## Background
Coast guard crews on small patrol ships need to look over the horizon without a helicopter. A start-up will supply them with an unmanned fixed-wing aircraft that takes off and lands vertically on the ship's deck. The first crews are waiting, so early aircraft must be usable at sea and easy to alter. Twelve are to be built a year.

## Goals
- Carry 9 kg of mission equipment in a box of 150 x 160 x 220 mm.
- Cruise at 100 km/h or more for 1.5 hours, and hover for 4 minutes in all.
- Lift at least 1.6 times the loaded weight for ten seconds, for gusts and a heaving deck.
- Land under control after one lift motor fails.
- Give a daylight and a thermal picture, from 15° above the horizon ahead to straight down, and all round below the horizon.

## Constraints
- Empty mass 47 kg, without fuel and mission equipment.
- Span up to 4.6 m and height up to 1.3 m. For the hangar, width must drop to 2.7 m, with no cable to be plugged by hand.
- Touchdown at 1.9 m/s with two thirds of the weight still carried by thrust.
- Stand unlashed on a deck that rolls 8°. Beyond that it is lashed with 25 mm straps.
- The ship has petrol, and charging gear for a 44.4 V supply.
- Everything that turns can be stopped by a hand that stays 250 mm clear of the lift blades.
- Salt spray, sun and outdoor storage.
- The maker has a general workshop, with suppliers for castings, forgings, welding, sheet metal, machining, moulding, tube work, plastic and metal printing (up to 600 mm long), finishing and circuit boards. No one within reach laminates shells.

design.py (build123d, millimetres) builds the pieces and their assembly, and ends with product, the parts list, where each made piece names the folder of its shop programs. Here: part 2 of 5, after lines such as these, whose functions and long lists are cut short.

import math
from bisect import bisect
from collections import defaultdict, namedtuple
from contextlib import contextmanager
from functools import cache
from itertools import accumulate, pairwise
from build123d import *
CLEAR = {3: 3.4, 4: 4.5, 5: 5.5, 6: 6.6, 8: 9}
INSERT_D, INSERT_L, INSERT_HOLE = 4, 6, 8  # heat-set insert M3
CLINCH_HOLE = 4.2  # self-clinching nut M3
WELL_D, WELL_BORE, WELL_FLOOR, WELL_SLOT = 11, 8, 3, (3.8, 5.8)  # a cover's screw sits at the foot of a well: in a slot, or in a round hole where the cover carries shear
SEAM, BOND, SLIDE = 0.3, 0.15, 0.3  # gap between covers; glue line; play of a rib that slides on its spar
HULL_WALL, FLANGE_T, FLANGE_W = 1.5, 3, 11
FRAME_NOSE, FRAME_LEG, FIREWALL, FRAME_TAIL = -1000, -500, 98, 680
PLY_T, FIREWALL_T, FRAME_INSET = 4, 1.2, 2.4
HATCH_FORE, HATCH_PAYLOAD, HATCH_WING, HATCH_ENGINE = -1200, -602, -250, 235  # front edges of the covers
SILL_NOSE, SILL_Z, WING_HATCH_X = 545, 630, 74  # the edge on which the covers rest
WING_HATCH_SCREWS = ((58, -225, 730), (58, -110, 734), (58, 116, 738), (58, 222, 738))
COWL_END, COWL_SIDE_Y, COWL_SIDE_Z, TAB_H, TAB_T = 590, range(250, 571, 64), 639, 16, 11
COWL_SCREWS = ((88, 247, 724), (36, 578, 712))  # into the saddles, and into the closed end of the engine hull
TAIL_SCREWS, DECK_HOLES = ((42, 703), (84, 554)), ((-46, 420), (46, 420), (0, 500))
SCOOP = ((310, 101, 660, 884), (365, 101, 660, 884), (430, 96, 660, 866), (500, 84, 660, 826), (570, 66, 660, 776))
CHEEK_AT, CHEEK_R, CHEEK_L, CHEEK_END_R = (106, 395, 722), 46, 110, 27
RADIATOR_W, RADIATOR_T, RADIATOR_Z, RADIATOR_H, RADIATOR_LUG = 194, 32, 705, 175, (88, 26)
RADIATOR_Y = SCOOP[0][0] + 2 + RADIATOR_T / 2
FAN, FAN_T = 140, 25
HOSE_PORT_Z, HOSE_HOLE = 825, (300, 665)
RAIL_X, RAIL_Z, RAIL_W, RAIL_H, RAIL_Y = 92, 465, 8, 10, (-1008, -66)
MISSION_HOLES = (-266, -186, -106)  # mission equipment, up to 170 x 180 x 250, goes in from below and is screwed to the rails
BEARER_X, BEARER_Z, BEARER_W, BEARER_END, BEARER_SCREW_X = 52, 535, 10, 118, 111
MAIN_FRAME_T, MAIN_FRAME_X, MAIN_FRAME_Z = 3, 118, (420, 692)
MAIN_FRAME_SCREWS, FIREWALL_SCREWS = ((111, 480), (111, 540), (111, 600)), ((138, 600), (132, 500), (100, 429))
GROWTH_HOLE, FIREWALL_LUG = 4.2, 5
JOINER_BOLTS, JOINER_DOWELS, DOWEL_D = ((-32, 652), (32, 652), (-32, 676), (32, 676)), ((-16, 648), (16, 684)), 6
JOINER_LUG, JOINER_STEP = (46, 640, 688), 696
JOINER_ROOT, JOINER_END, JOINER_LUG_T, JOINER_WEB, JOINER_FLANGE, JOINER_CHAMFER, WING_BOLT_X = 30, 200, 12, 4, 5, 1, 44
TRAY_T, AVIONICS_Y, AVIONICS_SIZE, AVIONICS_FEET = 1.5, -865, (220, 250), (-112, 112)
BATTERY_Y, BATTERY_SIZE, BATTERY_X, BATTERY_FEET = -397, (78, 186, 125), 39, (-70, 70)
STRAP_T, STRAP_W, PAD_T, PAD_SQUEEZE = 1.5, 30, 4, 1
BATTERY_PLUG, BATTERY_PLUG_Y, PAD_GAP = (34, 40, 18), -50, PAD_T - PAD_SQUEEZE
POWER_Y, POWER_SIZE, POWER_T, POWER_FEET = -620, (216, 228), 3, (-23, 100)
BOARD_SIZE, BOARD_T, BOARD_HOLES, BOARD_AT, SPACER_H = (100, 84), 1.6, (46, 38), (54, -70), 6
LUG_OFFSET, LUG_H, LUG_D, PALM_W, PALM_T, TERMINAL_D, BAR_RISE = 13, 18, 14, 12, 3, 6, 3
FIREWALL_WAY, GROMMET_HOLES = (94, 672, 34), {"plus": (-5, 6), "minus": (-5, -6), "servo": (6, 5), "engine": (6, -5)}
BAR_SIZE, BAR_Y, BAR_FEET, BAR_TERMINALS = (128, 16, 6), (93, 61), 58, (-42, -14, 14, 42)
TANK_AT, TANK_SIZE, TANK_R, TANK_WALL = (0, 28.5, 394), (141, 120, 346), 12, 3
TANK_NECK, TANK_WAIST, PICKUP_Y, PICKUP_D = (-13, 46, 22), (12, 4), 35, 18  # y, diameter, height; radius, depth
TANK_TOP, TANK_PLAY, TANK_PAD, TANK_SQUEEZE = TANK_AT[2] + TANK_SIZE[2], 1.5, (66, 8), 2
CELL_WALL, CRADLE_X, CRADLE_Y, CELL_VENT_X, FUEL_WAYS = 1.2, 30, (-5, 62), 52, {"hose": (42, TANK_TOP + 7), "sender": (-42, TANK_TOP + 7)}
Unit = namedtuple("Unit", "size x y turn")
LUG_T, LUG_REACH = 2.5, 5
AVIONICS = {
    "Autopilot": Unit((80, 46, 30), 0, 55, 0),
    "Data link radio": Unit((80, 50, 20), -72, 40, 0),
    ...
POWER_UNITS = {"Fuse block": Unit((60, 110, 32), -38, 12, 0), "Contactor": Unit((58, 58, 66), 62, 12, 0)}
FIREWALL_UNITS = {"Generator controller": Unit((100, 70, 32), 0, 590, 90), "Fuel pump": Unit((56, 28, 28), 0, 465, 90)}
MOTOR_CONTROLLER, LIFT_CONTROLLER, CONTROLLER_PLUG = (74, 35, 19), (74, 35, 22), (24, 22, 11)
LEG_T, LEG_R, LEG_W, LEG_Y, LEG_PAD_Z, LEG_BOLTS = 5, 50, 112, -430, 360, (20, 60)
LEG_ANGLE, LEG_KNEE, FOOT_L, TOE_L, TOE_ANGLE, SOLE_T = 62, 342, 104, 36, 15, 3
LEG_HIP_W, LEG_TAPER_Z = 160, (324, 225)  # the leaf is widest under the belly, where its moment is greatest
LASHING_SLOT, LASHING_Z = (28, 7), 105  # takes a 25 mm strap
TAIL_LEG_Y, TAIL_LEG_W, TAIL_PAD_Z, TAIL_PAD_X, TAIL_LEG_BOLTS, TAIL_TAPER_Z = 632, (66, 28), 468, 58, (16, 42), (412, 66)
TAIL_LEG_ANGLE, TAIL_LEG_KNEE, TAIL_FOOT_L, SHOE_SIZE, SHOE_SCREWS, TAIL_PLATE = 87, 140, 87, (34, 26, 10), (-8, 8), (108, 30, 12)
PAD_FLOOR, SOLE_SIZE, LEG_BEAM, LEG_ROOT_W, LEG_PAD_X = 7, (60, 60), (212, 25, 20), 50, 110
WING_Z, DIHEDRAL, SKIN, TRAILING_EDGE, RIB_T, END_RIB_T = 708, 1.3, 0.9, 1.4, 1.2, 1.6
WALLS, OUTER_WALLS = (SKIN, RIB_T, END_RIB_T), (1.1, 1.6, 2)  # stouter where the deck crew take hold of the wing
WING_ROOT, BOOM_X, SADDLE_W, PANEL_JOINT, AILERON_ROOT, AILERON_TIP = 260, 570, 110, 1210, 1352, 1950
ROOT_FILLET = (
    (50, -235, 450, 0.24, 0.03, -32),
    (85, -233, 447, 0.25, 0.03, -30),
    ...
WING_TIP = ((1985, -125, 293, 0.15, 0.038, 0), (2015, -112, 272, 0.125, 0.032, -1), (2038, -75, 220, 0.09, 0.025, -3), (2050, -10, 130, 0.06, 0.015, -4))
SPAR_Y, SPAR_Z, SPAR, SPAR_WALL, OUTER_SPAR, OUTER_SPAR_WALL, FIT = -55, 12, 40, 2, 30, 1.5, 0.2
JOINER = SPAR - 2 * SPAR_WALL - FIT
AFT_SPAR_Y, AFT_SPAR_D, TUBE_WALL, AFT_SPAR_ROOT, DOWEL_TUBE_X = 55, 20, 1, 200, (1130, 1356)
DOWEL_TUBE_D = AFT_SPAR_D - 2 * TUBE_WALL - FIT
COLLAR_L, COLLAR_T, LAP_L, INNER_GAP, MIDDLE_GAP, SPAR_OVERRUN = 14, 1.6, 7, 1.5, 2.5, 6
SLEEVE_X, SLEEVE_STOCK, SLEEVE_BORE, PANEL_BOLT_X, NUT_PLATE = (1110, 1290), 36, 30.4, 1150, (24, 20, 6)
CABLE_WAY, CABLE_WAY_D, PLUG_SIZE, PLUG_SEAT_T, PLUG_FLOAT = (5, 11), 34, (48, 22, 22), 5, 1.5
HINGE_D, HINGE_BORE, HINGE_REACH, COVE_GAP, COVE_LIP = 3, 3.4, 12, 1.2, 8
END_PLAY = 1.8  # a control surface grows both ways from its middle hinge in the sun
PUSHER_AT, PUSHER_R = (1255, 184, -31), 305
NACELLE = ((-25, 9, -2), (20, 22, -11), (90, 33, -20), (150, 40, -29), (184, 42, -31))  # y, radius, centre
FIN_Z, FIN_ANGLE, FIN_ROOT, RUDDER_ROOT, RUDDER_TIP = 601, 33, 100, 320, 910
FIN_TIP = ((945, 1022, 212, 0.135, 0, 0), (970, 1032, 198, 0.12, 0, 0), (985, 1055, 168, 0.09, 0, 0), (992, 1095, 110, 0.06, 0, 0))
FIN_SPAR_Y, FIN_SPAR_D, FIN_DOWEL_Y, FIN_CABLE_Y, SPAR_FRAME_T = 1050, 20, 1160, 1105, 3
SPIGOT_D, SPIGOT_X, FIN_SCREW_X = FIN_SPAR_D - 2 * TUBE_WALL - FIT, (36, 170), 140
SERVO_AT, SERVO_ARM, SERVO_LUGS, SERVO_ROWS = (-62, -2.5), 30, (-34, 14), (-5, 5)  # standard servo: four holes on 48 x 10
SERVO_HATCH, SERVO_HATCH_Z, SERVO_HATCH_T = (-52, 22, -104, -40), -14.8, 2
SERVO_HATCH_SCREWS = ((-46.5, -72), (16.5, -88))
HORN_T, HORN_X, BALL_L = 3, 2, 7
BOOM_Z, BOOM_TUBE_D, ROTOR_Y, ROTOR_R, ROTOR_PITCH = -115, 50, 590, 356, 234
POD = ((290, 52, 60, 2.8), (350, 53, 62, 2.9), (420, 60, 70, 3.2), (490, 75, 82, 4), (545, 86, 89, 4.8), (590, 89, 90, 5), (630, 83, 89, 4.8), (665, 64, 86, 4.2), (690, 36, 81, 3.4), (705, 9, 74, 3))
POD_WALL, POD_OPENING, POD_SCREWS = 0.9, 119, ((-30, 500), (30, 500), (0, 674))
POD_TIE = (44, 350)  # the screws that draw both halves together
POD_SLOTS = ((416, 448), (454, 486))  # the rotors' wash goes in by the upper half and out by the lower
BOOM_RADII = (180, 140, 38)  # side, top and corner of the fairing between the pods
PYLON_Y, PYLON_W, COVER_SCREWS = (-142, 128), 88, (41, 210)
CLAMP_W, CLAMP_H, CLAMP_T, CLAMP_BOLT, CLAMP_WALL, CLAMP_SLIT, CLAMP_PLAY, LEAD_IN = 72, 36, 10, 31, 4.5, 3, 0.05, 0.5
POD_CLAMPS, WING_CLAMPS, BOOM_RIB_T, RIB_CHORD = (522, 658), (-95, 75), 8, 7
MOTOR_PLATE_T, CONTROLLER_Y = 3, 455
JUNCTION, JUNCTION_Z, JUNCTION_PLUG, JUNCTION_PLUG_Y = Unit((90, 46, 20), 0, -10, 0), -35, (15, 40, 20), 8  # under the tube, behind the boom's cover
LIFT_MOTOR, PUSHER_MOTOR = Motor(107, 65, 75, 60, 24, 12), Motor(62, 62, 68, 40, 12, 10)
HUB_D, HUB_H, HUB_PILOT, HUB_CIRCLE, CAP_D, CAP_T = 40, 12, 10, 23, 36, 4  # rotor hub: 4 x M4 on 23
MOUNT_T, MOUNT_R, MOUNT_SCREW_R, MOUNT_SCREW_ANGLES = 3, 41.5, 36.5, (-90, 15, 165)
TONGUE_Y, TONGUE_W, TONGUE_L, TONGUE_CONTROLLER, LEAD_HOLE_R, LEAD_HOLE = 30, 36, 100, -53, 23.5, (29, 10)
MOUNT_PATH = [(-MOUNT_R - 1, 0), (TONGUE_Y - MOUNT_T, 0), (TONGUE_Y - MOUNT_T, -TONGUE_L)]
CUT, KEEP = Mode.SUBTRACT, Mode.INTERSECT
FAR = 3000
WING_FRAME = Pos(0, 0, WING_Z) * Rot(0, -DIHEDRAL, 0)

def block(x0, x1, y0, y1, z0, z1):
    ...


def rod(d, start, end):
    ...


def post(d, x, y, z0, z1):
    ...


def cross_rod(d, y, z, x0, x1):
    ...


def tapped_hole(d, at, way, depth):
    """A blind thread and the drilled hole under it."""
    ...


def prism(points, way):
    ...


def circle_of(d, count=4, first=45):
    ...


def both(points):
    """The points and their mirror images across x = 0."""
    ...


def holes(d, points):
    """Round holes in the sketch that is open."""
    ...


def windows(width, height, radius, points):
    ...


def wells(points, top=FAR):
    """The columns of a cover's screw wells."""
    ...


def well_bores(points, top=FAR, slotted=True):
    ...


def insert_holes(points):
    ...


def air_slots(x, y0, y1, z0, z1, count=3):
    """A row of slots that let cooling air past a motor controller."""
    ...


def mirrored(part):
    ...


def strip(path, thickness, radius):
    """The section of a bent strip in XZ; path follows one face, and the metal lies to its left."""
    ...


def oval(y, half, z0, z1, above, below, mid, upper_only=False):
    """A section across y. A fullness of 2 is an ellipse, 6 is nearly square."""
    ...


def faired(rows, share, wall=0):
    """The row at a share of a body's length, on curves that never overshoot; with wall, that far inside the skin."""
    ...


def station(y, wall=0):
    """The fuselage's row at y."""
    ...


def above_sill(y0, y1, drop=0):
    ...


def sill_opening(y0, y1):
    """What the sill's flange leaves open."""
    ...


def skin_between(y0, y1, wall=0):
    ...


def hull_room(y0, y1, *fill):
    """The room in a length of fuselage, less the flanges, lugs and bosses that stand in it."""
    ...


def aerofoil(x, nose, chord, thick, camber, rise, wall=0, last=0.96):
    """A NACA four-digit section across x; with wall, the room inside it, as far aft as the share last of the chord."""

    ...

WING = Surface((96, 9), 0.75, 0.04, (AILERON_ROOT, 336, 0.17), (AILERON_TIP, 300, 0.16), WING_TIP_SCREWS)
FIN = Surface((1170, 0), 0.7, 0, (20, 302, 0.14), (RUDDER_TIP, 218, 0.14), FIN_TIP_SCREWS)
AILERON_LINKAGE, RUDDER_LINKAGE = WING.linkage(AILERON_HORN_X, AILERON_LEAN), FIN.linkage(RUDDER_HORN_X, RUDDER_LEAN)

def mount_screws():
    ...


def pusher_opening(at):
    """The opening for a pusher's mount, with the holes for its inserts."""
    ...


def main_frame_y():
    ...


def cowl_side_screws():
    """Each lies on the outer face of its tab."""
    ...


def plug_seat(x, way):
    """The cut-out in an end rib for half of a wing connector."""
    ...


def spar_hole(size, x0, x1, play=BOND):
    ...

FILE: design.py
@cache
def make_right_saddle():
    """Half of the deck over the wing, with the fillet of the wing's root; it is bonded on in a jig that holds it from the joiner."""
    rows = (*ROOT_FILLET, WING.row(WING_ROOT))
    blend = Solid.make_loft([aerofoil(*row) for row in rows]).moved(WING_FRAME)
    fire_stop = block(0, 300, FIREWALL - 0.6, FIREWALL + 0.6, -200, 200)  # it carries the firewall on through the fillet
    room = Solid.make_loft([aerofoil(*row, HULL_WALL, 0.93) for row in rows]).cut(block(WING_ROOT - 5, 300, -300, 300, -100, 100), cross_rod(26, AFT_SPAR_Y, SPAR_Z, AFT_SPAR_ROOT - 4, 300), fire_stop)
    hangers = [block(WING_HATCH_X - 1, WING_HATCH_X + 8, y - 5, y + 5, z - 5, 800) for _, y, z in WING_HATCH_SCREWS]
    feet = [block(0, 200, y0, y1, SILL_Z - 1, SILL_Z + FLANGE_T).cut(sill_opening(y0 - 1, y1 + 1)) for y0, y1 in ((HATCH_WING + 2, main_frame_y() - 5), (main_frame_y() + 8, FIREWALL - 5), (FIREWALL + 5, HATCH_ENGINE - 2))]
    side, (cx, cy, cz) = block(WING_HATCH_X, 400, -FAR, FAR, SILL_Z, 900), COWL_SCREWS[0]
    with BuildPart() as saddle:
        add(skin_between(HATCH_WING, HATCH_ENGINE).intersect(side))
        add(blend.intersect(side))
        add(hull_room(HATCH_WING, HATCH_ENGINE, *feet, *hangers, block(cx - 6, cx + 6, HATCH_ENGINE - 7, HATCH_ENGINE + 2, cz - 5, 800)), mode=CUT)
        add(room.moved(WING_FRAME).cut(*hangers), mode=CUT)
        add([block(x - 6, WING_HATCH_X + 9, y - 6, y + 6, z - 11, z) for x, y, z in WING_HATCH_SCREWS] + [block(cx - 7, cx + 6, HATCH_ENGINE - 8, cy + 6, cz - 11, cz)])
        add(insert_holes([*WING_HATCH_SCREWS, COWL_SCREWS[0]]), mode=CUT)
        add([s.moved(WING_FRAME) for s in (spar_hole(SPAR, 240, 270, 1), cross_rod(AFT_SPAR_D + 2 * SLIDE, AFT_SPAR_Y, SPAR_Z, AFT_SPAR_ROOT - 10, 270), *plug_seat(WING_ROOT, -1))], mode=CUT)
        add(Solid.make_cone(AFT_SPAR_D / 2 + 2, AFT_SPAR_D / 2, 3, Plane((WING_ROOT, AFT_SPAR_Y, SPAR_Z), z_dir=(-1, 0, 0))).moved(WING_FRAME), mode=CUT)
    return saddle.part


def make_left_saddle():
    return mirrored(make_right_saddle())


def scoop(wall=0):
    """The hood over the radiator; with wall, its duct, open at both ends."""
    frames = []
    for k in range(12):
        y, half, foot, top = faired(SCOOP, k / 11, wall)
        with BuildSketch(Plane.XZ.offset(-y + (0.5 * ((k == 0) - (k == 11)) if wall else 0))) as outline:
            with Locations((0, (foot + top) / 2)):
                RectangleRounded(2 * half, top - foot, 7 - wall)
        frames.append(outline.sketch.face().outer_wire())
    return Solid.make_loft(frames)


def cheek_fairings(wall=0):
    """Each is an oval of three arcs, revolved."""
    reach = CHEEK_L - CHEEK_END_R
    side_r = (reach**2 + CHEEK_R**2 - CHEEK_END_R**2) / (2 * (CHEEK_R - CHEEK_END_R))
    turn = math.degrees(math.asin(reach / (side_r - CHEEK_END_R)))
    with BuildPart() as fairing:
        with BuildSketch():
            with BuildLine():
                CenterArc((reach, 0), CHEEK_END_R - wall, 0, 90 - turn)
                CenterArc((0, CHEEK_R - side_r), side_r - wall, 90 - turn, 2 * turn)
                CenterArc((-reach, 0), CHEEK_END_R - wall, 90 + turn, 90 - turn)
                Line((wall - CHEEK_L, 0), (CHEEK_L - wall, 0))
            make_face()
        revolve(axis=Axis.X)
    return [fairing.part.moved(Pos(at) * Rot(0, 0, 90 + math.copysign(5, at[0])) * Rot(90, 0, 0)) for at in both([CHEEK_AT])]


def make_engine_cowl():
    """The deck runs on under the hood behind the radiator, so that the cowl is stiff in shear."""
    y0, y1, screws, sides = HATCH_ENGINE + SEAM, COWL_END - SEAM, both(COWL_SCREWS), both(cowl_side_screws())
    hangers = both([(RADIATOR_LUG[0], RADIATOR_Y + RADIATOR_LUG[1])])
    duct, back = scoop(HULL_WALL), RADIATOR_Y + RADIATOR_T / 2 + SEAM
    floor = skin_between(back + FAN_T + 8, y1 - 5, 0.1).cut(skin_between(back, y1, HULL_WALL - 0.1), *(post(36, x, y, 700, 800) for x, y in DECK_HOLES))
    pads = [block(x + math.copysign(BOND, x), math.copysign(200, x), y - 6, y + 6, SILL_Z - 1, SILL_Z + TAB_H + 1) for x, y, _ in sides]
    with BuildPart() as cowl:
        add(skin_between(y0, y1).intersect(above_sill(y0 - 1, y1 + 1)))
        add([scoop(), *cheek_fairings()])
        add(hull_room(y0, y1, *wells(screws), *pads), mode=CUT)
        add(duct.cut(floor), mode=CUT)
        add([room.cut(scoop(HULL_WALL / 2)).cut(block(-95, 95, 0, FAR, 0, FAR)) for room in cheek_fairings(HULL_WALL)], mode=CUT)
        for x, y in hangers:
            add(block(x - math.copysign(6, x), math.copysign(100, x), y - 6, y + 6, RADIATOR_Z + 3, RADIATOR_Z + 70))
            add(block(x, math.copysign(100, x), back, back + 6, RADIATOR_Z + RADIATOR_H - 30, RADIATOR_Z + RADIATOR_H - 10))  # stop against the ram air
        add([post(INSERT_D, x, y, RADIATOR_Z, RADIATOR_Z + 3 + INSERT_HOLE) for x, y in hangers] + well_bores(screws, slotted=False), mode=CUT)
        add([s for x, y, z in sides for s in (cross_rod(WELL_SLOT[0], y, z, x, 2 * x), cross_rod(WELL_BORE, y, z, x + math.copysign(WELL_FLOOR, x), 2 * x))], mode=CUT)
        add([post(30, -8, RADIATOR_Y + 2, 870, 900), cross_rod(20, RADIATOR_Y, HOSE_PORT_Z, 90, 110), cross_rod(26, *HOSE_HOLE, 110, 160)], mode=CUT)
    return cowl.part


# ================================================================ frames, rails and trays
def frame_outline(y):
    """The fuselage's section at y, laid flat, less the skin."""
    return Face(oval(0, *station(y, FRAME_INSET)[1:])).moved(Rot(-90, 0, 0))


def rail_slots():
    windows(RAIL_W + 0.4, RAIL_H + 0.4, 0.2, both([(RAIL_X, RAIL_Z - RAIL_H / 2)]))


def unit_feet(unit):
    """Where the two screws of an electronic unit go."""
    reach, a = unit.size[0] / 2 + LUG_REACH, math.radians(unit.turn)
    return [(unit.x - s * reach * math.sin(a), unit.y + s * reach * math.cos(a)) for s in (1, -1)]


def all_feet(units):
    return [p for unit in units.values() for p in unit_feet(unit)]


def make_nose_bulkhead():
    with BuildPart() as frame:
        with BuildSketch():
            add(frame_outline(FRAME_NOSE - PLY_T / 2))
            windows(236, 140, 60, [(0, 550)])
            windows(120, 30, 14, [(0, 448)])
            rail_slots()
        extrude(amount=PLY_T)
    return frame.part


def make_leg_bulkhead():
    with BuildPart() as frame:
        with BuildSketch():
            add(frame_outline(FRAME_LEG - PLY_T / 2))
            windows(266, 172, 44, [(0, 574)])
            windows(110, 40, 18, [(0, 696)])
            windows(130, 56, 20, [(0, 436)])
            rail_slots()
        extrude(amount=PLY_T)
    return frame.part


def make_tail_bulkhead():
    with BuildPart() as frame:
        with BuildSketch():
            add(frame_outline(FRAME_TAIL + PLY_T / 2))
            windows(150, 160, 60, [(0, 610)])
            holes(CLEAR[4], both(TAIL_SCREWS))
        extrude(amount=PLY_T)
    return frame.part


def make_firewall():
    with BuildPart() as frame:
        with BuildSketch():
            add(frame_outline(FIREWALL))
            holes(FIREWALL_WAY[2], both([FIREWALL_WAY[:2]]))
            holes(10, FUEL_WAYS.values())
            holes(CLINCH_HOLE, all_feet(FIREWALL_UNITS))
            holes(GROWTH_HOLE, both(FIREWALL_SCREWS))
        extrude(amount=FIREWALL_T)
    return frame.part


def make_main_frame():
    x, (z0, z1) = MAIN_FRAME_X, MAIN_FRAME_Z
    half = [(x - 40, z0), (x, z0 + 34), (x, SILL_Z - 8), (56, z1)]
    with BuildPart() as frame:
        with BuildSketch() as outline:
            Polygon(*half, *((-px, pz) for px, pz in half[::-1]), align=None)
            fillet(outline.vertices(), 8)
            windows(176, 136, 30, [(0, 556)])
            windows(62, 30, 12, both([(39, 454)]))
            rail_slots()
            holes(CLEAR[8], JOINER_BOLTS)
            holes(DOWEL_D, JOINER_DOWELS)
            holes(GROWTH_HOLE, both(MAIN_FRAME_SCREWS))
        extrude(amount=MAIN_FRAME_T)
    return frame.part


def rail_holes():
    trays = ((AVIONICS_Y, AVIONICS_FEET), (BATTERY_Y, (*BATTERY_FEET, 0)), (POWER_Y, POWER_FEET))
    return sorted([y + dy for y, feet in trays for dy in feet] + list(MISSION_HOLES))


def make_payload_rail():
    with BuildPart() as rail:
        add(block(-RAIL_W / 2, RAIL_W / 2, *RAIL_Y, -RAIL_H, 0))
        add([post(4, 0, y, -RAIL_H, 0) for y in rail_holes()], mode=CUT)
    return rail.part


def make_engine_bearer():
    """It lies across the hull, on a ledge at each end."""
    with BuildPart() as bearer:
        add(block(-BEARER_END, BEARER_END, -BEARER_W / 2, BEARER_W / 2, -BEARER_W, 0))
        add([post(d, side * x, 0, -BEARER_W, 0) for d, x in ((6, BEARER_X), (CLEAR[4], BEARER_SCREW_X)) for side in (1, -1)], mode=CUT)
    return bearer.part


def on_spar(x, z):
    """A point of the wing's frame, in the plane of the joiner."""
    p = (WING_FRAME * Pos(x, 0, SPAR_Z + z)).position
    return p.X, p.Z


def joiner_outline():
    h = JOINER / 2
    neck = on_spar(JOINER_ROOT - 6, -h)
    x, low, high = JOINER_LUG
    half = [(x, low), (x, high), (neck[0], high), neck, on_spar(JOINER_END - 6, -h), on_spar(JOINER_END, 2 - h), on_spar(JOINER_END, h - 2), on_spar(JOINER_END - 6, h)]
    with BuildSketch() as outline:
        Polygon(*half, (0, on_spar(0, h)[1]), *((-x, z) for x, z in half[::-1]), align=None)
        fillet([v for v in outline.vertices() if abs(v.X) < 50 and 635 < v.Y < 705 and abs(v.X) > 1], 6.5)
    return outline.sketch


def joiner_pockets():
    with BuildSketch() as pockets:
        for side in (1, -1):
            for x in (92, 161):
                px, pz = on_spar(x, 0)
                with Locations((side * px, pz)):
                    RectangleRounded(65, JOINER - 2 * JOINER_FLANGE, 7, rotation=side * DIHEDRAL)
        with Locations((0, on_spar(0, 0)[1])):
            RectangleRounded(56, JOINER - 2 * JOINER_FLANGE - 2, 7)
    return pockets.sketch


def wing_bolt_holes():
    """Mouth and direction of the tapped holes that take the wings' bolts."""
    (x0, z0), (x1, z1) = on_spar(WING_BOLT_X, JOINER / 2), on_spar(WING_BOLT_X, JOINER / 2 - 1)
    return [((s * x0, z0, JOINER / 2), (s * (x1 - x0), z1 - z0, 0)) for s in (1, -1)]


def make_wing_joiner():
    """Two square spigots at the dihedral, pocketed to an I section, on a lug that is bolted to the main frame at z = JOINER."""
    depth = (JOINER - JOINER_WEB) / 2
    with BuildPart() as joiner:
        extrude(joiner_outline(), JOINER, dir=(0, 0, 1))
        chamfer(joiner.edges().group_by(Axis.Z)[0] + joiner.edges().group_by(Axis.Z)[-1], JOINER_CHAMFER)
        add(block(-60, 60, 600, JOINER_STEP, -1, JOINER - JOINER_LUG_T), mode=CUT)
        for z in (0, JOINER - depth):
            extrude(joiner_pockets().moved(Pos(0, 0, z)), depth, dir=(0, 0, 1), mode=CUT)
        add([post(8, x, z, 0, JOINER) for x, z in JOINER_BOLTS] + [post(DOWEL_D, x, z, 0, JOINER) for x, z in JOINER_DOWELS], mode=CUT)
        add([s for at, way in wing_bolt_holes() for s in tapped_hole(5, at, way, 12)], mode=CUT)
    return joiner.part


def make_avionics_tray():
    with BuildPart() as tray:
        with BuildSketch():
            RectangleRounded(*AVIONICS_SIZE, 12)
            holes(CLEAR[4], both([(RAIL_X, y) for y in AVIONICS_FEET]))
            holes(CLINCH_HOLE, all_feet(AVIONICS))
            for unit in AVIONICS.values():
                windows(unit.size[1] - 10, unit.size[0] - 10, 4, [(unit.x, unit.y)])
            windows(60, 18, 8, both([(48, 106), (48, -112)]))
            windows(14, 180, 6, both([(36, -3)]))
        extrude(amount=TRAY_T)
    return tray.part


def board_feet():
    return both([(BOARD_HOLES[0], y) for y in (BOARD_HOLES[1], -BOARD_HOLES[1])])


def power_tray_inserts():
    """Heights are from the tray's top; boards and bus bars stand on bosses, clear of any wet."""
    bars = both([(BAR_FEET, y, BAR_RISE) for y in BAR_Y])
    return [(x, y, 0) for x, y in all_feet(POWER_UNITS)] + bars + [(x + dx, y + dy, SPACER_H) for x, y in both([BOARD_AT]) for dx, dy in board_feet()]


def make_power_tray():
    fuses = POWER_UNITS["Fuse block"]
    with BuildPart() as tray:
        with BuildSketch():
            RectangleRounded(*POWER_SIZE, 4)
            holes(CLEAR[4], both([(RAIL_X, y) for y in POWER_FEET]))
            windows(76, 64, 10, both([BOARD_AT]))
            windows(100, 52, 10, [(0, sum(BAR_Y) / 2)])
            windows(84, 44, 10, [(fuses.x, fuses.y)])
        extrude(amount=-POWER_T)
        add([block(-84, 84, y - 1, y + 1, -POWER_T - 12, -1) for y in (-108, -22, 44, 108)])
        add([post(9, x, y, z - INSERT_HOLE - 1, z) for x, y, z in power_tray_inserts()])
        add(insert_holes(power_tray_inserts()), mode=CUT)
    return tray.part


def make_bus_bar():
    with BuildPart() as bar:
        with BuildSketch():
            RectangleRounded(*BAR_SIZE[:2], 3)
            holes(CLEAR[3], both([(BAR_FEET, 0)]))
            holes(TERMINAL_D, [(x, 0) for x in BAR_TERMINALS])
        extrude(amount=BAR_SIZE[2])
    return bar.part


def make_supply_board():
    with BuildPart() as board:
        with BuildSketch():
            Rectangle(*BOARD_SIZE)
            holes(3.2, board_feet())
        extrude(amount=BOARD_T)
    return board.part


def battery_tray_path():
    x = BATTERY_SIZE[1] / 2 + PAD_GAP + TRAY_T
    return [(-x, 38), (-x, 0), (x, 0), (x, 38)]


def make_battery_tray():
    """x runs fore and aft."""
    with BuildPart() as tray:
        extrude(strip(battery_tray_path(), TRAY_T, TRAY_T), RAIL_X + 10, both=True)
        with BuildSketch():
            with Locations(*((x, y) for x in (*BATTERY_FEET, 0) for y in (RAIL_X, -RAIL_X))):
                Circle(CLEAR[4] / 2)
            with Locations((0, BATTERY_X), (0, -BATTERY_X)):
                RectangleRounded(116, 56, 12)
        extrude(amount=TRAY_T, mode=CUT)
    return tray.part


def battery_strap_path():
    x, z = BATTERY_X + BATTERY_SIZE[0] / 2 + PAD_GAP, BATTERY_SIZE[2] + 2 * PAD_GAP
    return [(-RAIL_X - 6, 0), (-x, 0), (-x, z), (x, z), (x, 0), (RAIL_X + 6, 0)]


def make_battery_strap():
    with BuildPart() as strap:
        extrude(strip(battery_strap_path(), STRAP_T, STRAP_T), STRAP_W / 2, both=True)
        add([post(CLEAR[4], x, 0, 0, STRAP_T) for x in (RAIL_X, -RAIL_X)], mode=CUT)
    return strap.part


def make_battery_pad():
    with BuildPart() as pad:
        with BuildSketch():
            RectangleRounded(110, STRAP_W, 3)
        extrude(amount=PAD_T)
    return pad.part


def rounded_box(length, width, height, radius):
    with BuildPart() as box:
        Box(length, width, height, align=(Align.CENTER, Align.CENTER, Align.MIN))
        fillet(box.edges(), radius)
    return box.part


def tank_body(wall=0):
    """The tank as it leaves the mould, with its neck still shut; a waist stiffens its flat sides."""
    (length, width, height), (y, d, neck), (radius, depth) = TANK_SIZE, TANK_NECK, TANK_WAIST
    with BuildLine(Plane.XY.offset(height / 2)) as waist:
        x, w = length / 2 + radius - depth, width / 2 + radius - depth
        FilletPolyline((x, w), (-x, w), (-x, -w), (x, -w), radius=TANK_R + radius - depth, close=True)
    with BuildPart() as groove:
        with BuildSketch(waist.wire() ^ 0):
            Circle(radius + wall)
        sweep(path=waist.wire())
    with BuildPart() as body:
        add(rounded_box(length - 2 * wall, width - 2 * wall, height - 2 * wall, TANK_R - wall).moved(Pos(0, 0, wall)))
        add(groove.part, mode=CUT)
        add(post(d - 2 * wall, 0, y, height - 10, height + neck - wall))
        if wall:
            fillet([e for e in body.edges().filter_by(GeomType.CIRCLE) if math.dist(e.arc_center, (0, y, height - wall)) < 0.01], wall)
    return body.part


def make_fuel_tank():
    """5.2 litres. It lifts out through the wing hatch."""
    height, (y, d, neck) = TANK_SIZE[2], TANK_NECK
    with BuildPart() as tank:
        add(tank_body())
        add([tank_body(TANK_WALL), post(d - 2 * TANK_WALL, 0, y, height, height + neck), post(PICKUP_D, 0, PICKUP_Y, height - 10, height + 1)], mode=CUT)
    return tank.part


def make_tank_pad():
    with BuildPart() as pad:
        with BuildSketch():
            Circle(TANK_PAD[0] / 2)
            holes(TANK_NECK[1] + 1, [(0, 0)])
        extrude(amount=TANK_PAD[1])
    return pad.part


# ================================================================ legs
def leg_path(root, top, angle, knee, sole, foot):
    """The underside of a leg, from its root over the knee to the end of its foot."""
    hip = knee - (top - LEG_T - sole) / math.tan(math.radians(angle))
    return [(root, top - LEG_T), (hip, top - LEG_T), (knee, sole), (knee + foot, sole)]


TOE = (LEG_KNEE + FOOT_L + TOE_L * math.cos(math.radians(TOE_ANGLE)), SOLE_T + TOE_L * math.sin(math.radians(TOE_ANGLE)))
MAIN_LEG_PATH = [*leg_path(8, LEG_PAD_Z, LEG_ANGLE, LEG_KNEE, SOLE_T, FOOT_L), TOE]
TAIL_LEG_PATH = leg_path(4, TAIL_PAD_Z, TAIL_LEG_ANGLE, TAIL_LEG_KNEE, SHOE_SIZE[2], TAIL_FOOT_L)
SHOE_X = TAIL_LEG_KNEE + TAIL_FOOT_L - SHOE_SIZE[0] / 2
SOLE_X = LEG_KNEE + (FOOT_L + (LEG_R + LEG_T) * (math.tan(math.radians(LEG_ANGLE / 2)) - math.tan(math.radians(TOE_ANGLE / 2)))) / 2


def leg_face(path, z):
    """A plane on the underside of a leg's shank at the height z; x runs down the shank."""
    (x0, z0), (x1, z1) = path[1:3]
    return Plane((x0 + (x1 - x0) * (z0 - z) / (z0 - z1), 0, z), x_dir=(x1 - x0, 0, z1 - z0), z_dir=(z0 - z1, 0, x1 - x0))


def leg(path, width, bolts, corner, *trim):
    """A leaf spring for a touchdown at 1.9 m/s with two thirds of the weight on the rotors; laminated on such aircraft, here bent from 7075 plate"""
    with BuildPart() as leaf:
        extrude(strip(path, LEG_T, LEG_R), width / 2, both=True)
        add(trim, mode=CUT)
        ends = [e for e in leaf.edges().filter_by(GeomType.LINE) if abs(e.length - LEG_T) < 0.01]
        fillet([e for e in ends if min(abs(e.center().X - x) for x in (path[0][0], path[-1][0])) < LEG_T], corner)
        add([post(CLEAR[6], x, 0, path[0][1], path[0][1] + LEG_T) for x in bolts], mode=CUT)
    return leaf.part


def shank_taper(path, wide, narrow, heights):
    """What comes off both edges of a leaf, which narrows between two heights as its moment falls."""
    face, end = (leg_face(path, z) for z in heights)
    run = (end.origin - face.origin).length
    with BuildPart() as taper:
        with BuildSketch(face.offset(-LEG_T)):
            Polygon((0, wide / 2), (run, narrow / 2), (FAR, narrow / 2), (FAR, wide), (0, wide), align=None)
            mirror(about=Plane.XZ)
        extrude(amount=FAR)
    return taper.solids()


def make_main_leg():
    """It runs on flat past the edge of its pad before it bends."""
    root, z = MAIN_LEG_PATH[0]
    wedges = [prism([(root, s * LEG_ROOT_W / 2, z), (LEG_PAD_X, s * LEG_HIP_W / 2, z), (root, s * LEG_HIP_W / 2, z)], (0, 0, LEG_T)) for s in (1, -1)]
    taper = shank_taper(MAIN_LEG_PATH, LEG_HIP_W, LEG_W, LEG_TAPER_Z)
    with BuildPart() as leaf:
        add(leg(MAIN_LEG_PATH, LEG_HIP_W, LEG_BOLTS, 12, *wedges, *taper))
        with BuildSketch(leg_face(MAIN_LEG_PATH, LASHING_Z)):
            SlotOverall(*LASHING_SLOT)
        extrude(amount=LEG_T, mode=CUT)
    return leaf.part


def make_tail_leg():
    """Edge on to the wind, and tapered as its moment falls."""
    (wide, narrow), path = TAIL_LEG_W, TAIL_LEG_PATH
    taper = shank_taper(path, wide, narrow, TAIL_TAPER_Z)
    with BuildPart() as leaf:
        add(leg(path, wide, TAIL_LEG_BOLTS, 6, *taper))
        add([post(CLEAR[3], SHOE_X + x, 0, 0, 20) for x in SHOE_SCREWS], mode=CUT)
        with BuildSketch(leg_face(path, LASHING_Z)):
            SlotOverall(*LASHING_SLOT)
        extrude(amount=LEG_T, mode=CUT)
    return leaf.part


def make_shoe():
    with BuildPart() as shoe:
        with BuildSketch():
            RectangleRounded(*SHOE_SIZE[:2], 8)
            holes(3, [(x, 0) for x in SHOE_SCREWS])
        extrude(amount=SHOE_SIZE[2])
    return shoe.part


def make_sole():
    """A slippery wear strip: the leaf springs only as its foot slides outward"""
    with BuildPart() as sole:
        with BuildSketch():
            RectangleRounded(*SOLE_SIZE, 8)
        extrude(amount=SOLE_T)
    return sole.part

def make_leg_beam():
    """It lies flat on the pad's floor, and carries one main leg's moment across to the other."""
    with BuildPart() as beam:
        Box(*LEG_BEAM, align=(Align.CENTER, Align.CENTER, Align.MIN))
        add([s for at in both([(x, 0, 0) for x in LEG_BOLTS]) for s in tapped_hole(6, at, (0, 0, 1), 12)], mode=CUT)
    return beam.part


def make_tail_leg_plate():
    """It carries one rear leg's moment across to the other."""
    with BuildPart() as plate:
        with BuildSketch():
            RectangleRounded(*TAIL_PLATE[:2], 8)
            holes(6, both([(x, 0) for x in TAIL_LEG_BOLTS]))
        extrude(amount=TAIL_PLATE[2])
    return plate.part


# ================================================================ wing
def ways_through(x0, x1, spar=SPAR, aft_spar=AFT_SPAR_D, play=SLIDE):
    """Holes through the ribs for the spars and the cables."""
    cuts = [spar_hole(spar, x0, x1, play), cross_rod(CABLE_WAY_D if spar == SPAR else 24, *CABLE_WAY, x0, x1)]
    return cuts + ([cross_rod(aft_spar + 2 * play, AFT_SPAR_Y, SPAR_Z, x0, x1)] if aft_spar else [])


def collars(x, way, spar=SPAR, aft_spar=AFT_SPAR_D):
    """They stand on an end rib, and are filled with glue from that end once the skin is in place."""
    x0, x1 = sorted((x, x + way * COLLAR_L))
    square = spar_hole(spar, x0, x1, BOND + COLLAR_T).cut(spar_hole(spar, x0, x1))
    return [square, cross_rod(aft_spar + 2 * (BOND + COLLAR_T), AFT_SPAR_Y, SPAR_Z, x0, x1).cut(cross_rod(aft_spar + 2 * BOND, AFT_SPAR_Y, SPAR_Z, x0, x1))]


def lap(x, way):
    """A rim on a skin's free end, which slides in the boom's saddle."""
    x0, x1 = sorted((x - way, x + way * LAP_L))
    return WING.solid(x0, x1, SKIN + SLIDE, 0.92).cut(WING.solid(x0 - 1, x1 + 1, 2 * SKIN + SLIDE, 0.88))


def rib_windows(x0, x1):
    return [cross_rod(32, -112, 7, x0, x1), cross_rod(20, 96, 9, x0, x1)]


def plug_boss(x, way):
    (y, z), (w, h, _) = CABLE_WAY, PLUG_SIZE
    return block(x, x + way * PLUG_SEAT_T, y - w / 2 - 7, y + w / 2 + 7, z - h / 2 - 8, z + h / 2 + 8)


def wing_skin(x0, x1, bays, play=SLIDE):
    with BuildPart() as skin:
        add(WING.solid(x0, x1))
        add(WING.bays(x0, x1, bays), mode=CUT)
        add(ways_through(x0 - 1, x1 + 1, play=play) + rib_windows(x0 - 1, x1 + 1), mode=CUT)
    return skin.part


@cache
def make_right_inner_skin():
    end = BOOM_X - SADDLE_W / 2 - INNER_GAP
    with BuildPart() as skin:
        add(wing_skin(WING_ROOT, end, 2))
        add([plug_boss(WING_ROOT, 1), *collars(WING_ROOT, 1), lap(end, 1)])
        add(plug_seat(WING_ROOT, 1), mode=CUT)
    return skin.part


@cache
def make_right_middle_skin():
    end = BOOM_X + SADDLE_W / 2 + MIDDLE_GAP
    with BuildPart() as skin:
        add(wing_skin(end, PANEL_JOINT, 4))
        add([plug_boss(PANEL_JOINT, -1), *collars(PANEL_JOINT, -1), lap(end, -1)])
        add([*plug_seat(PANEL_JOINT, -1), post(11, PANEL_BOLT_X, SPAR_Y, -30, -5)], mode=CUT)
    return skin.part


def nacelle(wall=0):
    x, end = PUSHER_AT[0], NACELLE[-1][0]
    rows = [faired([(y, r, z - r, z + r) for y, r, z in NACELLE], k / 9, wall) for k in range(10)]
    pod = Solid.make_loft([Wire.make_circle(r, Plane((x, y, (z0 + z1) / 2), x_dir=(0, 0, 1), z_dir=(0, 1, 0))) for y, r, z0, z1 in rows])
    return pod.cut(block(x - 60, x + 60, end - 10, end + 5, -100, 50)) if wall else pod


@cache
def make_right_pusher_skin():
    """The root of the outer panel, with the pusher's nacelle."""
    x0, x1, (x, y, _) = PANEL_JOINT, AILERON_ROOT, PUSHER_AT
    wire_seat = cross_rod(10, WING.y, WING.z, x1 - HINGE_REACH - 3, x1)
    with BuildPart() as skin:
        add(WING.solid(x0, x1))
        add(nacelle())
        add(WING.solid(x0 + END_RIB_T, x1 - END_RIB_T, SKIN, 0.93).cut(wire_seat), mode=CUT)
        add(nacelle(1.4), mode=CUT)
        add(plug_boss(x0, 1))
        add([spar_hole(JOINER, x0 - 1, x0 + 9, SLIDE), *plug_seat(x0, 1), *ways_through(x1 - 9, x1 + 1, OUTER_SPAR, 0)], mode=CUT)
        add([cross_rod(DOWEL_TUBE_D + 2 * SLIDE, AFT_SPAR_Y, SPAR_Z, x0 - 1, x1 + 1), cross_rod(HINGE_BORE, WING.y, WING.z, x1 - HINGE_REACH, x1 + 1), rib_windows(x0 - 1, x0 + 9)[0]], mode=CUT)
        add(collars(x0, 1, JOINER, DOWEL_TUBE_D))
        add(pusher_opening(PUSHER_AT), mode=CUT)
        add(air_slots(x, 35, 85, -80, -28) + air_slots(x, y - 44, y - 14, -90, -55), mode=CUT)  # in ahead, out behind
    return skin.part


def hinged_skin(surface, x0, x1, linkage, last, walls=WALLS):
    """The fixed part ahead of a control surface: cove, middle hinge lug, the seat of the servo's hatch and the bosses for the tip."""
    left, right, front, back = SERVO_HATCH
    seat, middle = SERVO_HATCH_Z + SERVO_HATCH_T, (x0 + x1) / 2
    frame = block(left - 3, right + 3, front - 3, back + 3, -30, seat + 9).moved(linkage)
    opening = [block(left - SEAM, right + SEAM, front - SEAM, back + SEAM, -30, seat), block(left + 10.5, right - 10.5, front + 2.5, back - 2.5, seat - 1, 4), *insert_holes([(x, y, seat + INSERT_HOLE) for x, y in SERVO_HATCH_SCREWS])]
    web = surface.nose(x0, x1, COVE_GAP + walls[0]).fuse(block(x0, x1, surface.y - COVE_LIP - 4, surface.y + 50, -50, 50))
    bosses = [cross_rod(10, y, z, x1 - INSERT_HOLE - 2, x1) for y, z in surface.tip_screws]
    with BuildPart() as skin:
        add(surface.solid(x0, x1))
        add([bay.cut(frame, web, *bosses) for bay in surface.bays(x0, x1, 4, last, walls)], mode=CUT)
        add([surface.nose(x0 - 1, x1 + 1, COVE_GAP), block(x0 - 1, x1 + 1, surface.y - COVE_LIP, surface.y + 200, -50, 50)], mode=CUT)
        add([block(middle - 3, middle + 3, surface.y - 22, surface.y, surface.z - 4, surface.z + 4), cross_rod(9, surface.y, surface.z, middle - 3, middle + 3)])
        add([cross_rod(HINGE_BORE, surface.y, surface.z, middle - 4, middle + 4), *(s.moved(linkage) for s in opening)], mode=CUT)
        add([cross_rod(INSERT_D, y, z, x1 - INSERT_HOLE, x1) for y, z in surface.tip_screws], mode=CUT)
    return skin.part


def horn_outline():
    return [(-4.5, -SERVO_ARM - 5), (4.5, -SERVO_ARM - 5), (32, -9), (32, -3), (7, -3), (7, -17), (-4.5, -SERVO_ARM + 3)]


def control_surface(surface, x0, x1, linkage):
    x0, x1, middle = x0 + END_PLAY, x1 - END_PLAY, (x0 + x1) / 2
    aft = block(x0 - 1, x1 + 1, surface.y, surface.y + 200, -50, 50)
    horn = linkage.position.X + HORN_X + HORN_T / 2
    ribs = [(x0, x0 + 4), (horn - 5, horn + 5), (middle - 7, middle + 7), ((middle + x1) / 2 - 1, (middle + x1) / 2 + 1), (x1 - 4, x1)]
    slot = block(HORN_X - BOND, HORN_X + HORN_T + BOND, 6.8, 32.2, -30, -3).moved(linkage)
    with BuildPart() as flap:
        add(surface.solid(x0, x1).intersect(aft))
        add(surface.nose(x0, x1))
        for (_, a), (b, _) in pairwise(ribs):
            add(surface.solid(a, b, SKIN).intersect(aft.moved(Pos(0, 2.5, 0))), mode=CUT)
            add(surface.nose(a, b, -SKIN), mode=CUT)
        add([cross_rod(HINGE_BORE, surface.y, surface.z, x0 - 1, x1 + 1), block(middle - 3.5, middle + 3.5, surface.y - 30, surface.y + 5.5, -50, 50), slot], mode=CUT)
        add(cross_rod(5, surface.y + 39, surface.z * 0.6, x0 - 1, x1 + 1), mode=CUT)  # lets the powder out
    return flap.part


def tip_cap(surface, x, rows):
    """Two screws hold it; when it is off, the hinge wire pulls out."""
    screws, face = [(y, z, 0) for y, z in surface.tip_screws], Plane.YZ.offset(x).location
    rows = [faired((surface.row(x), *rows), k / 19) for k in range(20)]
    wire_seat = cross_rod(10, surface.y, surface.z, x, x + HINGE_REACH + 3)
    room = Solid.make_loft([aerofoil(*row, SKIN + 0.3, 0.92) for row in rows[:11]], ruled=True)
    with BuildPart() as cap:
        add(Solid.make_loft([aerofoil(*row) for row in rows]))
        add(room.cut(block(x - 1, x + 2, -FAR, FAR, -99, 99), wire_seat, *(s.moved(face) for s in wells(screws, 120))), mode=CUT)
        add([cross_rod(HINGE_BORE, surface.y, surface.z, x - 1, x + HINGE_REACH), *(s.moved(face) for s in well_bores(screws, 120))], mode=CUT)
    return cap.part


@cache
def make_right_outer_skin():
    with BuildPart() as skin:
        add(hinged_skin(WING, AILERON_ROOT, AILERON_TIP, AILERON_LINKAGE, 0.8, OUTER_WALLS))
        add(ways_through(AILERON_ROOT - 1, AILERON_TIP + 1, OUTER_SPAR, 0) + [cross_rod(22, -100, 8, AILERON_ROOT + 9, AILERON_TIP - 9), cross_rod(DOWEL_TUBE_D + 2 * SLIDE, AFT_SPAR_Y, SPAR_Z, AILERON_ROOT - 1, AILERON_ROOT + 9)], mode=CUT)
    return skin.part


@cache
def make_right_aileron():
    return control_surface(WING, AILERON_ROOT, AILERON_TIP, AILERON_LINKAGE)


@cache
def make_right_wing_tip():
    with BuildPart() as cap:
        add(tip_cap(WING, AILERON_TIP, WING_TIP))
        add(ways_through(AILERON_TIP - 1, AILERON_TIP + 5, OUTER_SPAR, 0), mode=CUT)
    return cap.part


def make_left_inner_skin():
    return mirrored(make_right_inner_skin())


def make_left_middle_skin():
    return mirrored(make_right_middle_skin())


def make_left_pusher_skin():
    return mirrored(make_right_pusher_skin())


def make_left_outer_skin():
    return mirrored(make_right_outer_skin())


def make_left_aileron():
    return mirrored(make_right_aileron())


def make_left_wing_tip():
    return mirrored(make_right_wing_tip())


def make_panel_joiner():
    """Bonded over the outer spar; it slides into the main spar, where one bolt keeps it."""
    with BuildPart() as sleeve:
        with BuildSketch(Plane.YZ.offset(SLEEVE_X[0])):
            RectangleRounded(SLEEVE_STOCK, SLEEVE_STOCK, 2)
            Rectangle(JOINER, JOINER, mode=KEEP)
            Rectangle(SLEEVE_BORE, SLEEVE_BORE, mode=CUT)
        extrude(amount=SLEEVE_X[1] - SLEEVE_X[0])
        add(post(CLEAR[5], PANEL_BOLT_X, 0, -JOINER, 0), mode=CUT)
        for turn in range(0, 360, 90):
            add(prism([(SLEEVE_X[0] + x, -JOINER, JOINER / 2 - z) for x, z in ((0, 0), (JOINER_CHAMFER, 0), (0, JOINER_CHAMFER))], (0, 2 * JOINER, 0)).rotate(Axis.X, turn), mode=CUT)
    return sleeve.part


def make_joiner_nut_plate():
    with BuildPart() as plate:
        with BuildSketch():
            RectangleRounded(*NUT_PLATE[:2], 3)
            holes(5, [(0, 0)])
        extrude(amount=NUT_PLATE[2])
    return plate.part


def hinge_wire(length):
    with BuildPart() as wire:
        add(cross_rod(HINGE_D, 0, 0, -HINGE_REACH, length + HINGE_REACH - 3))
    return wire.part


def make_aileron_hinge_wire():
    return hinge_wire(AILERON_TIP - AILERON_ROOT)


def make_ruddervator_hinge_wire():
    return hinge_wire(RUDDER_TIP - RUDDER_ROOT)


def make_control_horn():
    with BuildPart() as horn:
        with BuildSketch() as outline:
            Polygon(*horn_outline(), align=None)
            fillet(outline.vertices().sort_by(Axis.Y)[:2], 4)
            holes(3, [(0, -SERVO_ARM)])
        extrude(amount=HORN_T)
    return horn.part


@cache
def make_right_servo_hatch():
    left, right, front, back = SERVO_HATCH
    y, z = SERVO_AT
    seat = SERVO_HATCH_Z + SERVO_HATCH_T
    with BuildPart() as hatch:
        add(block(left, right, front, back, SERVO_HATCH_Z, seat))
        for lug in SERVO_LUGS:
            add(block(-21, -10, y + lug - 3.8, y + lug + 3.8, seat - 1, z + 9.5))
            add([cross_rod(INSERT_D, y + lug, z + row, -10 - INSERT_HOLE, -10) for row in SERVO_ROWS], mode=CUT)
        add([post(CLEAR[3], sx, sy, -20, 0) for sx, sy in SERVO_HATCH_SCREWS], mode=CUT)
        add(block(0.2, 6, y - 13, y + 13, -20, 0), mode=CUT)
    return hatch.part


def make_left_servo_hatch():
    return mirrored(make_right_servo_hatch())


def make_pusher_mount():
    """The motor sits on the plate, its controller on the tongue, which reaches into the nacelle."""
    shoulder = TONGUE_Y - 2 * MOUNT_T - 2
    with BuildPart() as mount:
        extrude(strip(MOUNT_PATH, MOUNT_T, MOUNT_T).moved(Rot(0, 0, 90)), TONGUE_W / 2, both=True)
        add(block(-50, 50, -50, 0, 0, MOUNT_T), mode=CUT)
        with BuildSketch():
            Circle(MOUNT_R)
            split(bisect_by=Plane.XZ.offset(-shoulder))
        extrude(amount=MOUNT_T)
        add([post(CLEAR[4], x, y, 0, MOUNT_T) for x, y in circle_of(PUSHER_MOTOR.circle)] + [post(CLEAR[3], x, y, 0, MOUNT_T) for x, y in mount_screws()], mode=CUT)
        with BuildSketch():
            Circle(8)
            with Locations((0, -LEAD_HOLE_R)):
                SlotOverall(*LEAD_HOLE)
        extrude(amount=MOUNT_T, mode=CUT)
        add([rod(3, (0, 20, z), (0, 40, z)) for _, z in unit_feet(Unit(MOTOR_CONTROLLER, 0, TONGUE_CONTROLLER, 0))], mode=CUT)
    return mount.part


# ================================================================ V-tail
@cache
def make_right_fin_root():
    x0, x1 = FIN_ROOT, RUDDER_ROOT
    collar_end = FIN_SCREW_X + 8
    collar = cross_rod(FIN_SPAR_D + 2 * (BOND + COLLAR_T), FIN_SPAR_Y, 0, x0, collar_end)
    web = block(x0, x1, FIN_SPAR_Y + FIN_SPAR_D / 2 + 0.6, FIN_SPAR_Y + FIN_SPAR_D / 2 + 0.6 + SKIN, -30, 30)
    bosses = cross_rod(10, FIN.y, 0, x1 - HINGE_REACH - 3, x1), cross_rod(12, FIN_DOWEL_Y, 0, x0, x0 + 24), post(13, FIN_SCREW_X, FIN_SPAR_Y, -30, -6), collar, web
    with BuildPart() as skin:
        add(FIN.solid(x0, x1))
        add([room for bay in FIN.bays(x0, x1, 2) for room in bay.cut(*bosses).solids()], mode=CUT)
        add([cross_rod(FIN_SPAR_D + 2 * BOND, FIN_SPAR_Y, 0, x0 - 1, collar_end), cross_rod(FIN_SPAR_D + 2 * SLIDE, FIN_SPAR_Y, 0, collar_end, x1 + 1)], mode=CUT)
        add([cross_rod(20, FIN_CABLE_Y, 0, x0 - 1, x1 + 1), cross_rod(16, FIN_SPAR_Y - 28, 0, x0 - 1, x1 + 1)], mode=CUT)
        add([cross_rod(6.3, FIN_DOWEL_Y, 0, x0 - 1, x0 + 21), cross_rod(HINGE_BORE, FIN.y, 0, x1 - HINGE_REACH, x1 + 1)], mode=CUT)
        add([post(8.5, FIN_SCREW_X, FIN_SPAR_Y, -30, -13), post(CLEAR[4], FIN_SCREW_X, FIN_SPAR_Y, -14, 0)], mode=CUT)
    return skin.part


@cache
def make_right_fin():
    with BuildPart() as skin:
        add(hinged_skin(FIN, RUDDER_ROOT, RUDDER_TIP, RUDDER_LINKAGE, 0.75))
        add([cross_rod(FIN_SPAR_D + 2 * SLIDE, FIN_SPAR_Y, 0, RUDDER_ROOT - 1, RUDDER_TIP + 1), cross_rod(14, FIN_CABLE_Y, 3, RUDDER_ROOT - 1, RUDDER_TIP + 1)], mode=CUT)
    return skin.part


@cache
def make_right_ruddervator():
    return control_surface(FIN, RUDDER_ROOT, RUDDER_TIP, RUDDER_LINKAGE)


def make_fin_tip():
    with BuildPart() as cap:
        add(tip_cap(FIN, RUDDER_TIP, FIN_TIP))
        add([cross_rod(FIN_SPAR_D + 2 * SLIDE, FIN_SPAR_Y, 0, RUDDER_TIP - 1, RUDDER_TIP + 2 * SPAR_OVERRUN), cross_rod(14, FIN_CABLE_Y, 0, RUDDER_TIP - 1, RUDDER_TIP + 5)], mode=CUT)
    return cap.part


def make_left_fin_root():
    return mirrored(make_right_fin_root())


def make_left_fin():
    return mirrored(make_right_fin())


def make_left_ruddervator():
    return mirrored(make_right_ruddervator())


def make_fin_spigot():
    length = SPIGOT_X[1] - SPIGOT_X[0]
    with BuildPart() as spigot:
        add(post(SPIGOT_D, 0, 0, 0, length))
        chamfer(spigot.edges().filter_by(GeomType.CIRCLE), 1)
        add(cross_rod(4, 0, FIN_SCREW_X - SPIGOT_X[0], -10, 10), mode=CUT)
    return spigot.part


# ================================================================ booms
def boom_half(wall=0):
    """The upper half of a boom's middle, between its pods."""
    (y, half, high, _), (side, top, corner) = POD[0], BOOM_RADII
    end = y - SEAM + bool(wall)
    with BuildSketch(Plane.XZ.offset(-end)) as section:
        with Locations((0, high - top)):
            Circle(top - wall)
        for x in (half - side, side - half):
            with Locations((x, 0)):
                Circle(side - wall, mode=KEEP)
        with Locations((0, -bool(wall))):
            Rectangle(FAR, FAR, align=(Align.CENTER, Align.MIN), mode=KEEP)
        fillet([v for v in section.vertices() if v.Y > high / 2 and abs(v.X) > half / 2], corner - wall)
    return Solid.extrude(section.sketch.face(), (0, -2 * end, 0))


def boom_hoops():
    return [block(-60, 60, y - 1, y + 1, -2, 70).cut(Solid.extrude(Face(oval(y - 5, 46, -54, 54, 2.8, 2.8, 0)), (0, 10, 0))) for y in (-285, 285)]


def cover_screws():
    return both([(COVER_SCREWS[0], y, 0) for y in (COVER_SCREWS[1], -COVER_SCREWS[1])])


def pylon(wall=0):
    with BuildPart() as strut:
        with BuildSketch(Plane.XY.offset(12 - wall)):
            with Locations((0, sum(PYLON_Y) / 2)):
                RectangleRounded(PYLON_W - 2 * wall, PYLON_Y[1] - PYLON_Y[0] - 2 * wall, 36 - wall)
        extrude(amount=-BOOM_Z + 4 - 12 + 2 * wall)
    return strut.part


def make_boom_saddle():
    """One piece of wing, the pylon and the upper half of the boom's fairing; the skins on both sides lap into it."""
    x0, x1, to_boom = BOOM_X - SADDLE_W / 2, BOOM_X + SADDLE_W / 2, Pos(-BOOM_X, 0, -BOOM_Z)
    bosses = [block(x - math.copysign(5, x), math.copysign(60, x), y - 5, y + 5, -2, 11) for x, y, _ in cover_screws()]
    rooms = [WING.solid(x0 - 1, x0 + LAP_L, SKIN), *WING.bays(x0 + LAP_L, x1 - LAP_L, 1), WING.solid(x1 - LAP_L, x1 + 1, SKIN)]
    with BuildPart() as saddle:
        add([WING.solid(x0, x1).moved(to_boom), pylon(), boom_half()])
        add(boom_half(POD_WALL).cut(*bosses, *boom_hoops()), mode=CUT)
        add([s.moved(to_boom) for s in (*rooms, *ways_through(x0, x1, play=BOND), *rib_windows(x0, x1))], mode=CUT)
        add(pylon(POD_WALL), mode=CUT)
        add(insert_holes([(x, y, INSERT_HOLE) for x, y, _ in cover_screws()]), mode=CUT)
    return saddle.part


def make_boom_cover():
    with BuildPart() as cover:
        add(boom_half())
        add(boom_half(POD_WALL).cut(*boom_hoops(), *(block(x - math.copysign(5.5, x), math.copysign(60, x), y - 5.5, y + 5.5, -2, 70) for x, y, _ in cover_screws())), mode=CUT)
        add(well_bores(cover_screws()), mode=CUT)
    return cover.part


def pod(wall=0):
    rows = [faired([(y, w, -h, h, n, n, 0) for y, w, h, n in POD], k / 23, wall) for k in range(24)]
    rows[0][0] -= bool(wall)
    return Solid.make_loft([oval(*row[:6], -1 if wall else SEAM / 2, True) for row in rows])


def make_pod_shell():
    """Upper and lower half of a pod alike."""
    seat = CLAMP_H + MOTOR_PLATE_T
    screws, (x, y) = [(x, y, seat) for x, y in POD_SCREWS], POD_TIE
    ties = block(x - 5.5, 70, y - 5.5, y + 5.5, -2, 70), block(5 - x, -70, y - 5, y + 5, -2, 11)
    with BuildPart() as shell:
        add(pod())
        add(pod(POD_WALL).cut(*wells(screws), *ties, block(-50, 50, POD[-1][0] - 3, FAR, -5, 99)), mode=CUT)
        add([post(9.6, tie, y, 0, 2) for tie in (x, -x)])
        add(well_bores([*screws, (x, y, 0)]) + insert_holes([(-x, y, INSERT_HOLE)]) + [post(POD_OPENING, 0, ROTOR_Y, 60, 99)], mode=CUT)
        add([slot for y0, y1 in POD_SLOTS for slot in air_slots(0, y0, y1, 50, 99, 5)], mode=CUT)
    return shell.part


def clamp_outline():
    with BuildSketch() as outline:
        Circle(BOOM_TUBE_D / 2 + CLAMP_WALL)
        with Locations((CLAMP_BOLT, 0), (-CLAMP_BOLT, 0)):
            Rectangle(CLAMP_W - 2 * CLAMP_BOLT, 2 * CLAMP_H)
        fillet([v for v in outline.vertices() if 1 < abs(v.Y) < CLAMP_H - 1], 3.5)
    return outline.sketch


def make_boom_clamp():
    """A slit collar between two columns; the bolt in the slit one draws it shut. The tube's axis is z."""
    with BuildPart() as clamp:
        extrude(clamp_outline(), CLAMP_T / 2, both=True)
        Hole(bore := (BOOM_TUBE_D + CLAMP_PLAY) / 2)
        chamfer([e for e in clamp.edges().filter_by(GeomType.CIRCLE) if math.isclose(e.radius, bore)], LEAD_IN)
        add(block(0, CLAMP_W, -CLAMP_SLIT / 2, CLAMP_SLIT / 2, -CLAMP_T, CLAMP_T), mode=CUT)
        add([rod(CLEAR[5], (x, -CLAMP_H, 0), (x, CLAMP_H, 0)) for x in (CLAMP_BOLT, -CLAMP_BOLT)], mode=CUT)
    return clamp.part


def controller_feet():
    return unit_feet(Unit(LIFT_CONTROLLER, 0, CONTROLLER_Y, 0))


def make_motor_plate():
    w, (y0, y1) = CLAMP_W / 2 + 2, POD_CLAMPS
    half = [(20, CONTROLLER_Y - 49), (20, y0 - 45), (w, y0 - 29), (w, y1 + 8), (10, y1 + 23)]
    with BuildPart() as plate:
        with BuildSketch() as outline:
            Polygon(*half, *((-x, y) for x, y in half[::-1]), align=None)
            fillet(outline.vertices(), 5)
            holes(CLEAR[5], both([(CLAMP_BOLT, y) for y in POD_CLAMPS]))
            holes(CLEAR[4], [(x, ROTOR_Y + y) for x, y in circle_of(LIFT_MOTOR.circle)])
            holes(44, [(0, ROTOR_Y)])
            holes(3, [*POD_SCREWS, *controller_feet()])
            windows(24, 68, 8, [(0, CONTROLLER_Y)])
            windows(32, 52, 10, [(0, ROTOR_Y - 59)])
            windows(32, 40, 10, [(0, ROTOR_Y + 53)])
        extrude(amount=MOTOR_PLATE_T)
    return plate.part


def make_junction_seat():
    """Bonded under the boom's tube."""
    feet = [(x, y, JUNCTION_Z + INSERT_HOLE) for x, y in unit_feet(JUNCTION)]
    with BuildPart() as seat:
        add([block(-13, 13, y - 7, y + 7, JUNCTION_Z, -20) for _, y, _ in feet])
        add(block(-6, 6, feet[0][1], feet[1][1], JUNCTION_Z, JUNCTION_Z + 2))
        add([rod(BOOM_TUBE_D + 2 * BOND, (0, -FAR, 0), (0, FAR, 0)), *insert_holes(feet)], mode=CUT)
    return seat.part


def make_boom_rib():
    """Bonded on both spars; its two feet take the bolts of the boom's clamps. Drawn in the wing's y and z."""
    foot, (y0, y1), (y, z) = BOOM_Z + CLAMP_H, WING_CLAMPS, CABLE_WAY
    with BuildPart() as rib:
        with BuildSketch() as outline:
            Polygon((y0 - 6, foot), (y0 + 6, foot), (y0 + 9, -56), (-58, -22), (y1 - 18, -22), (y1 - 6, -40), (y1 - 6, foot), (y1 + 6, foot), (y1 + 6, -8), (66, 28.5), (-28, 39), (-81, 37.5), (y0 - 6, -40), align=None)
            fillet([v for v in outline.vertices() if v.Y > foot + 1], 6)
            windows(SPAR + 2 * BOND, SPAR + 2 * BOND, 1, [(SPAR_Y, SPAR_Z)])
            holes(AFT_SPAR_D + 2 * BOND, [(AFT_SPAR_Y, SPAR_Z)])
            windows(68, 48 - RIB_CHORD, 12, [(y, z - 5.5)])
            holes(14, [(-82, -25)])
        extrude(amount=BOOM_RIB_T)
        for y in WING_CLAMPS:
            add(tapped_hole(5, (y, foot, BOOM_RIB_T / 2), (0, 1, 0), 12), mode=CUT)
    return rib.part


def make_rotor_cap():
    with BuildPart() as cap:
        add(post(CAP_D, 0, 0, 0, CAP_T))
        chamfer(cap.edges().sort_by(Axis.Z)[-1], 1)
        add([post(CLEAR[4], x, y, 0, CAP_T) for x, y in circle_of(HUB_CIRCLE)], mode=CUT)
    return cap.part


# ================================================================ turret
def ball(radius):
    return Solid.make_sphere(radius, Plane((0, 0, 0), x_dir=(0, 1, 0), z_dir=(1, 0, 0)))
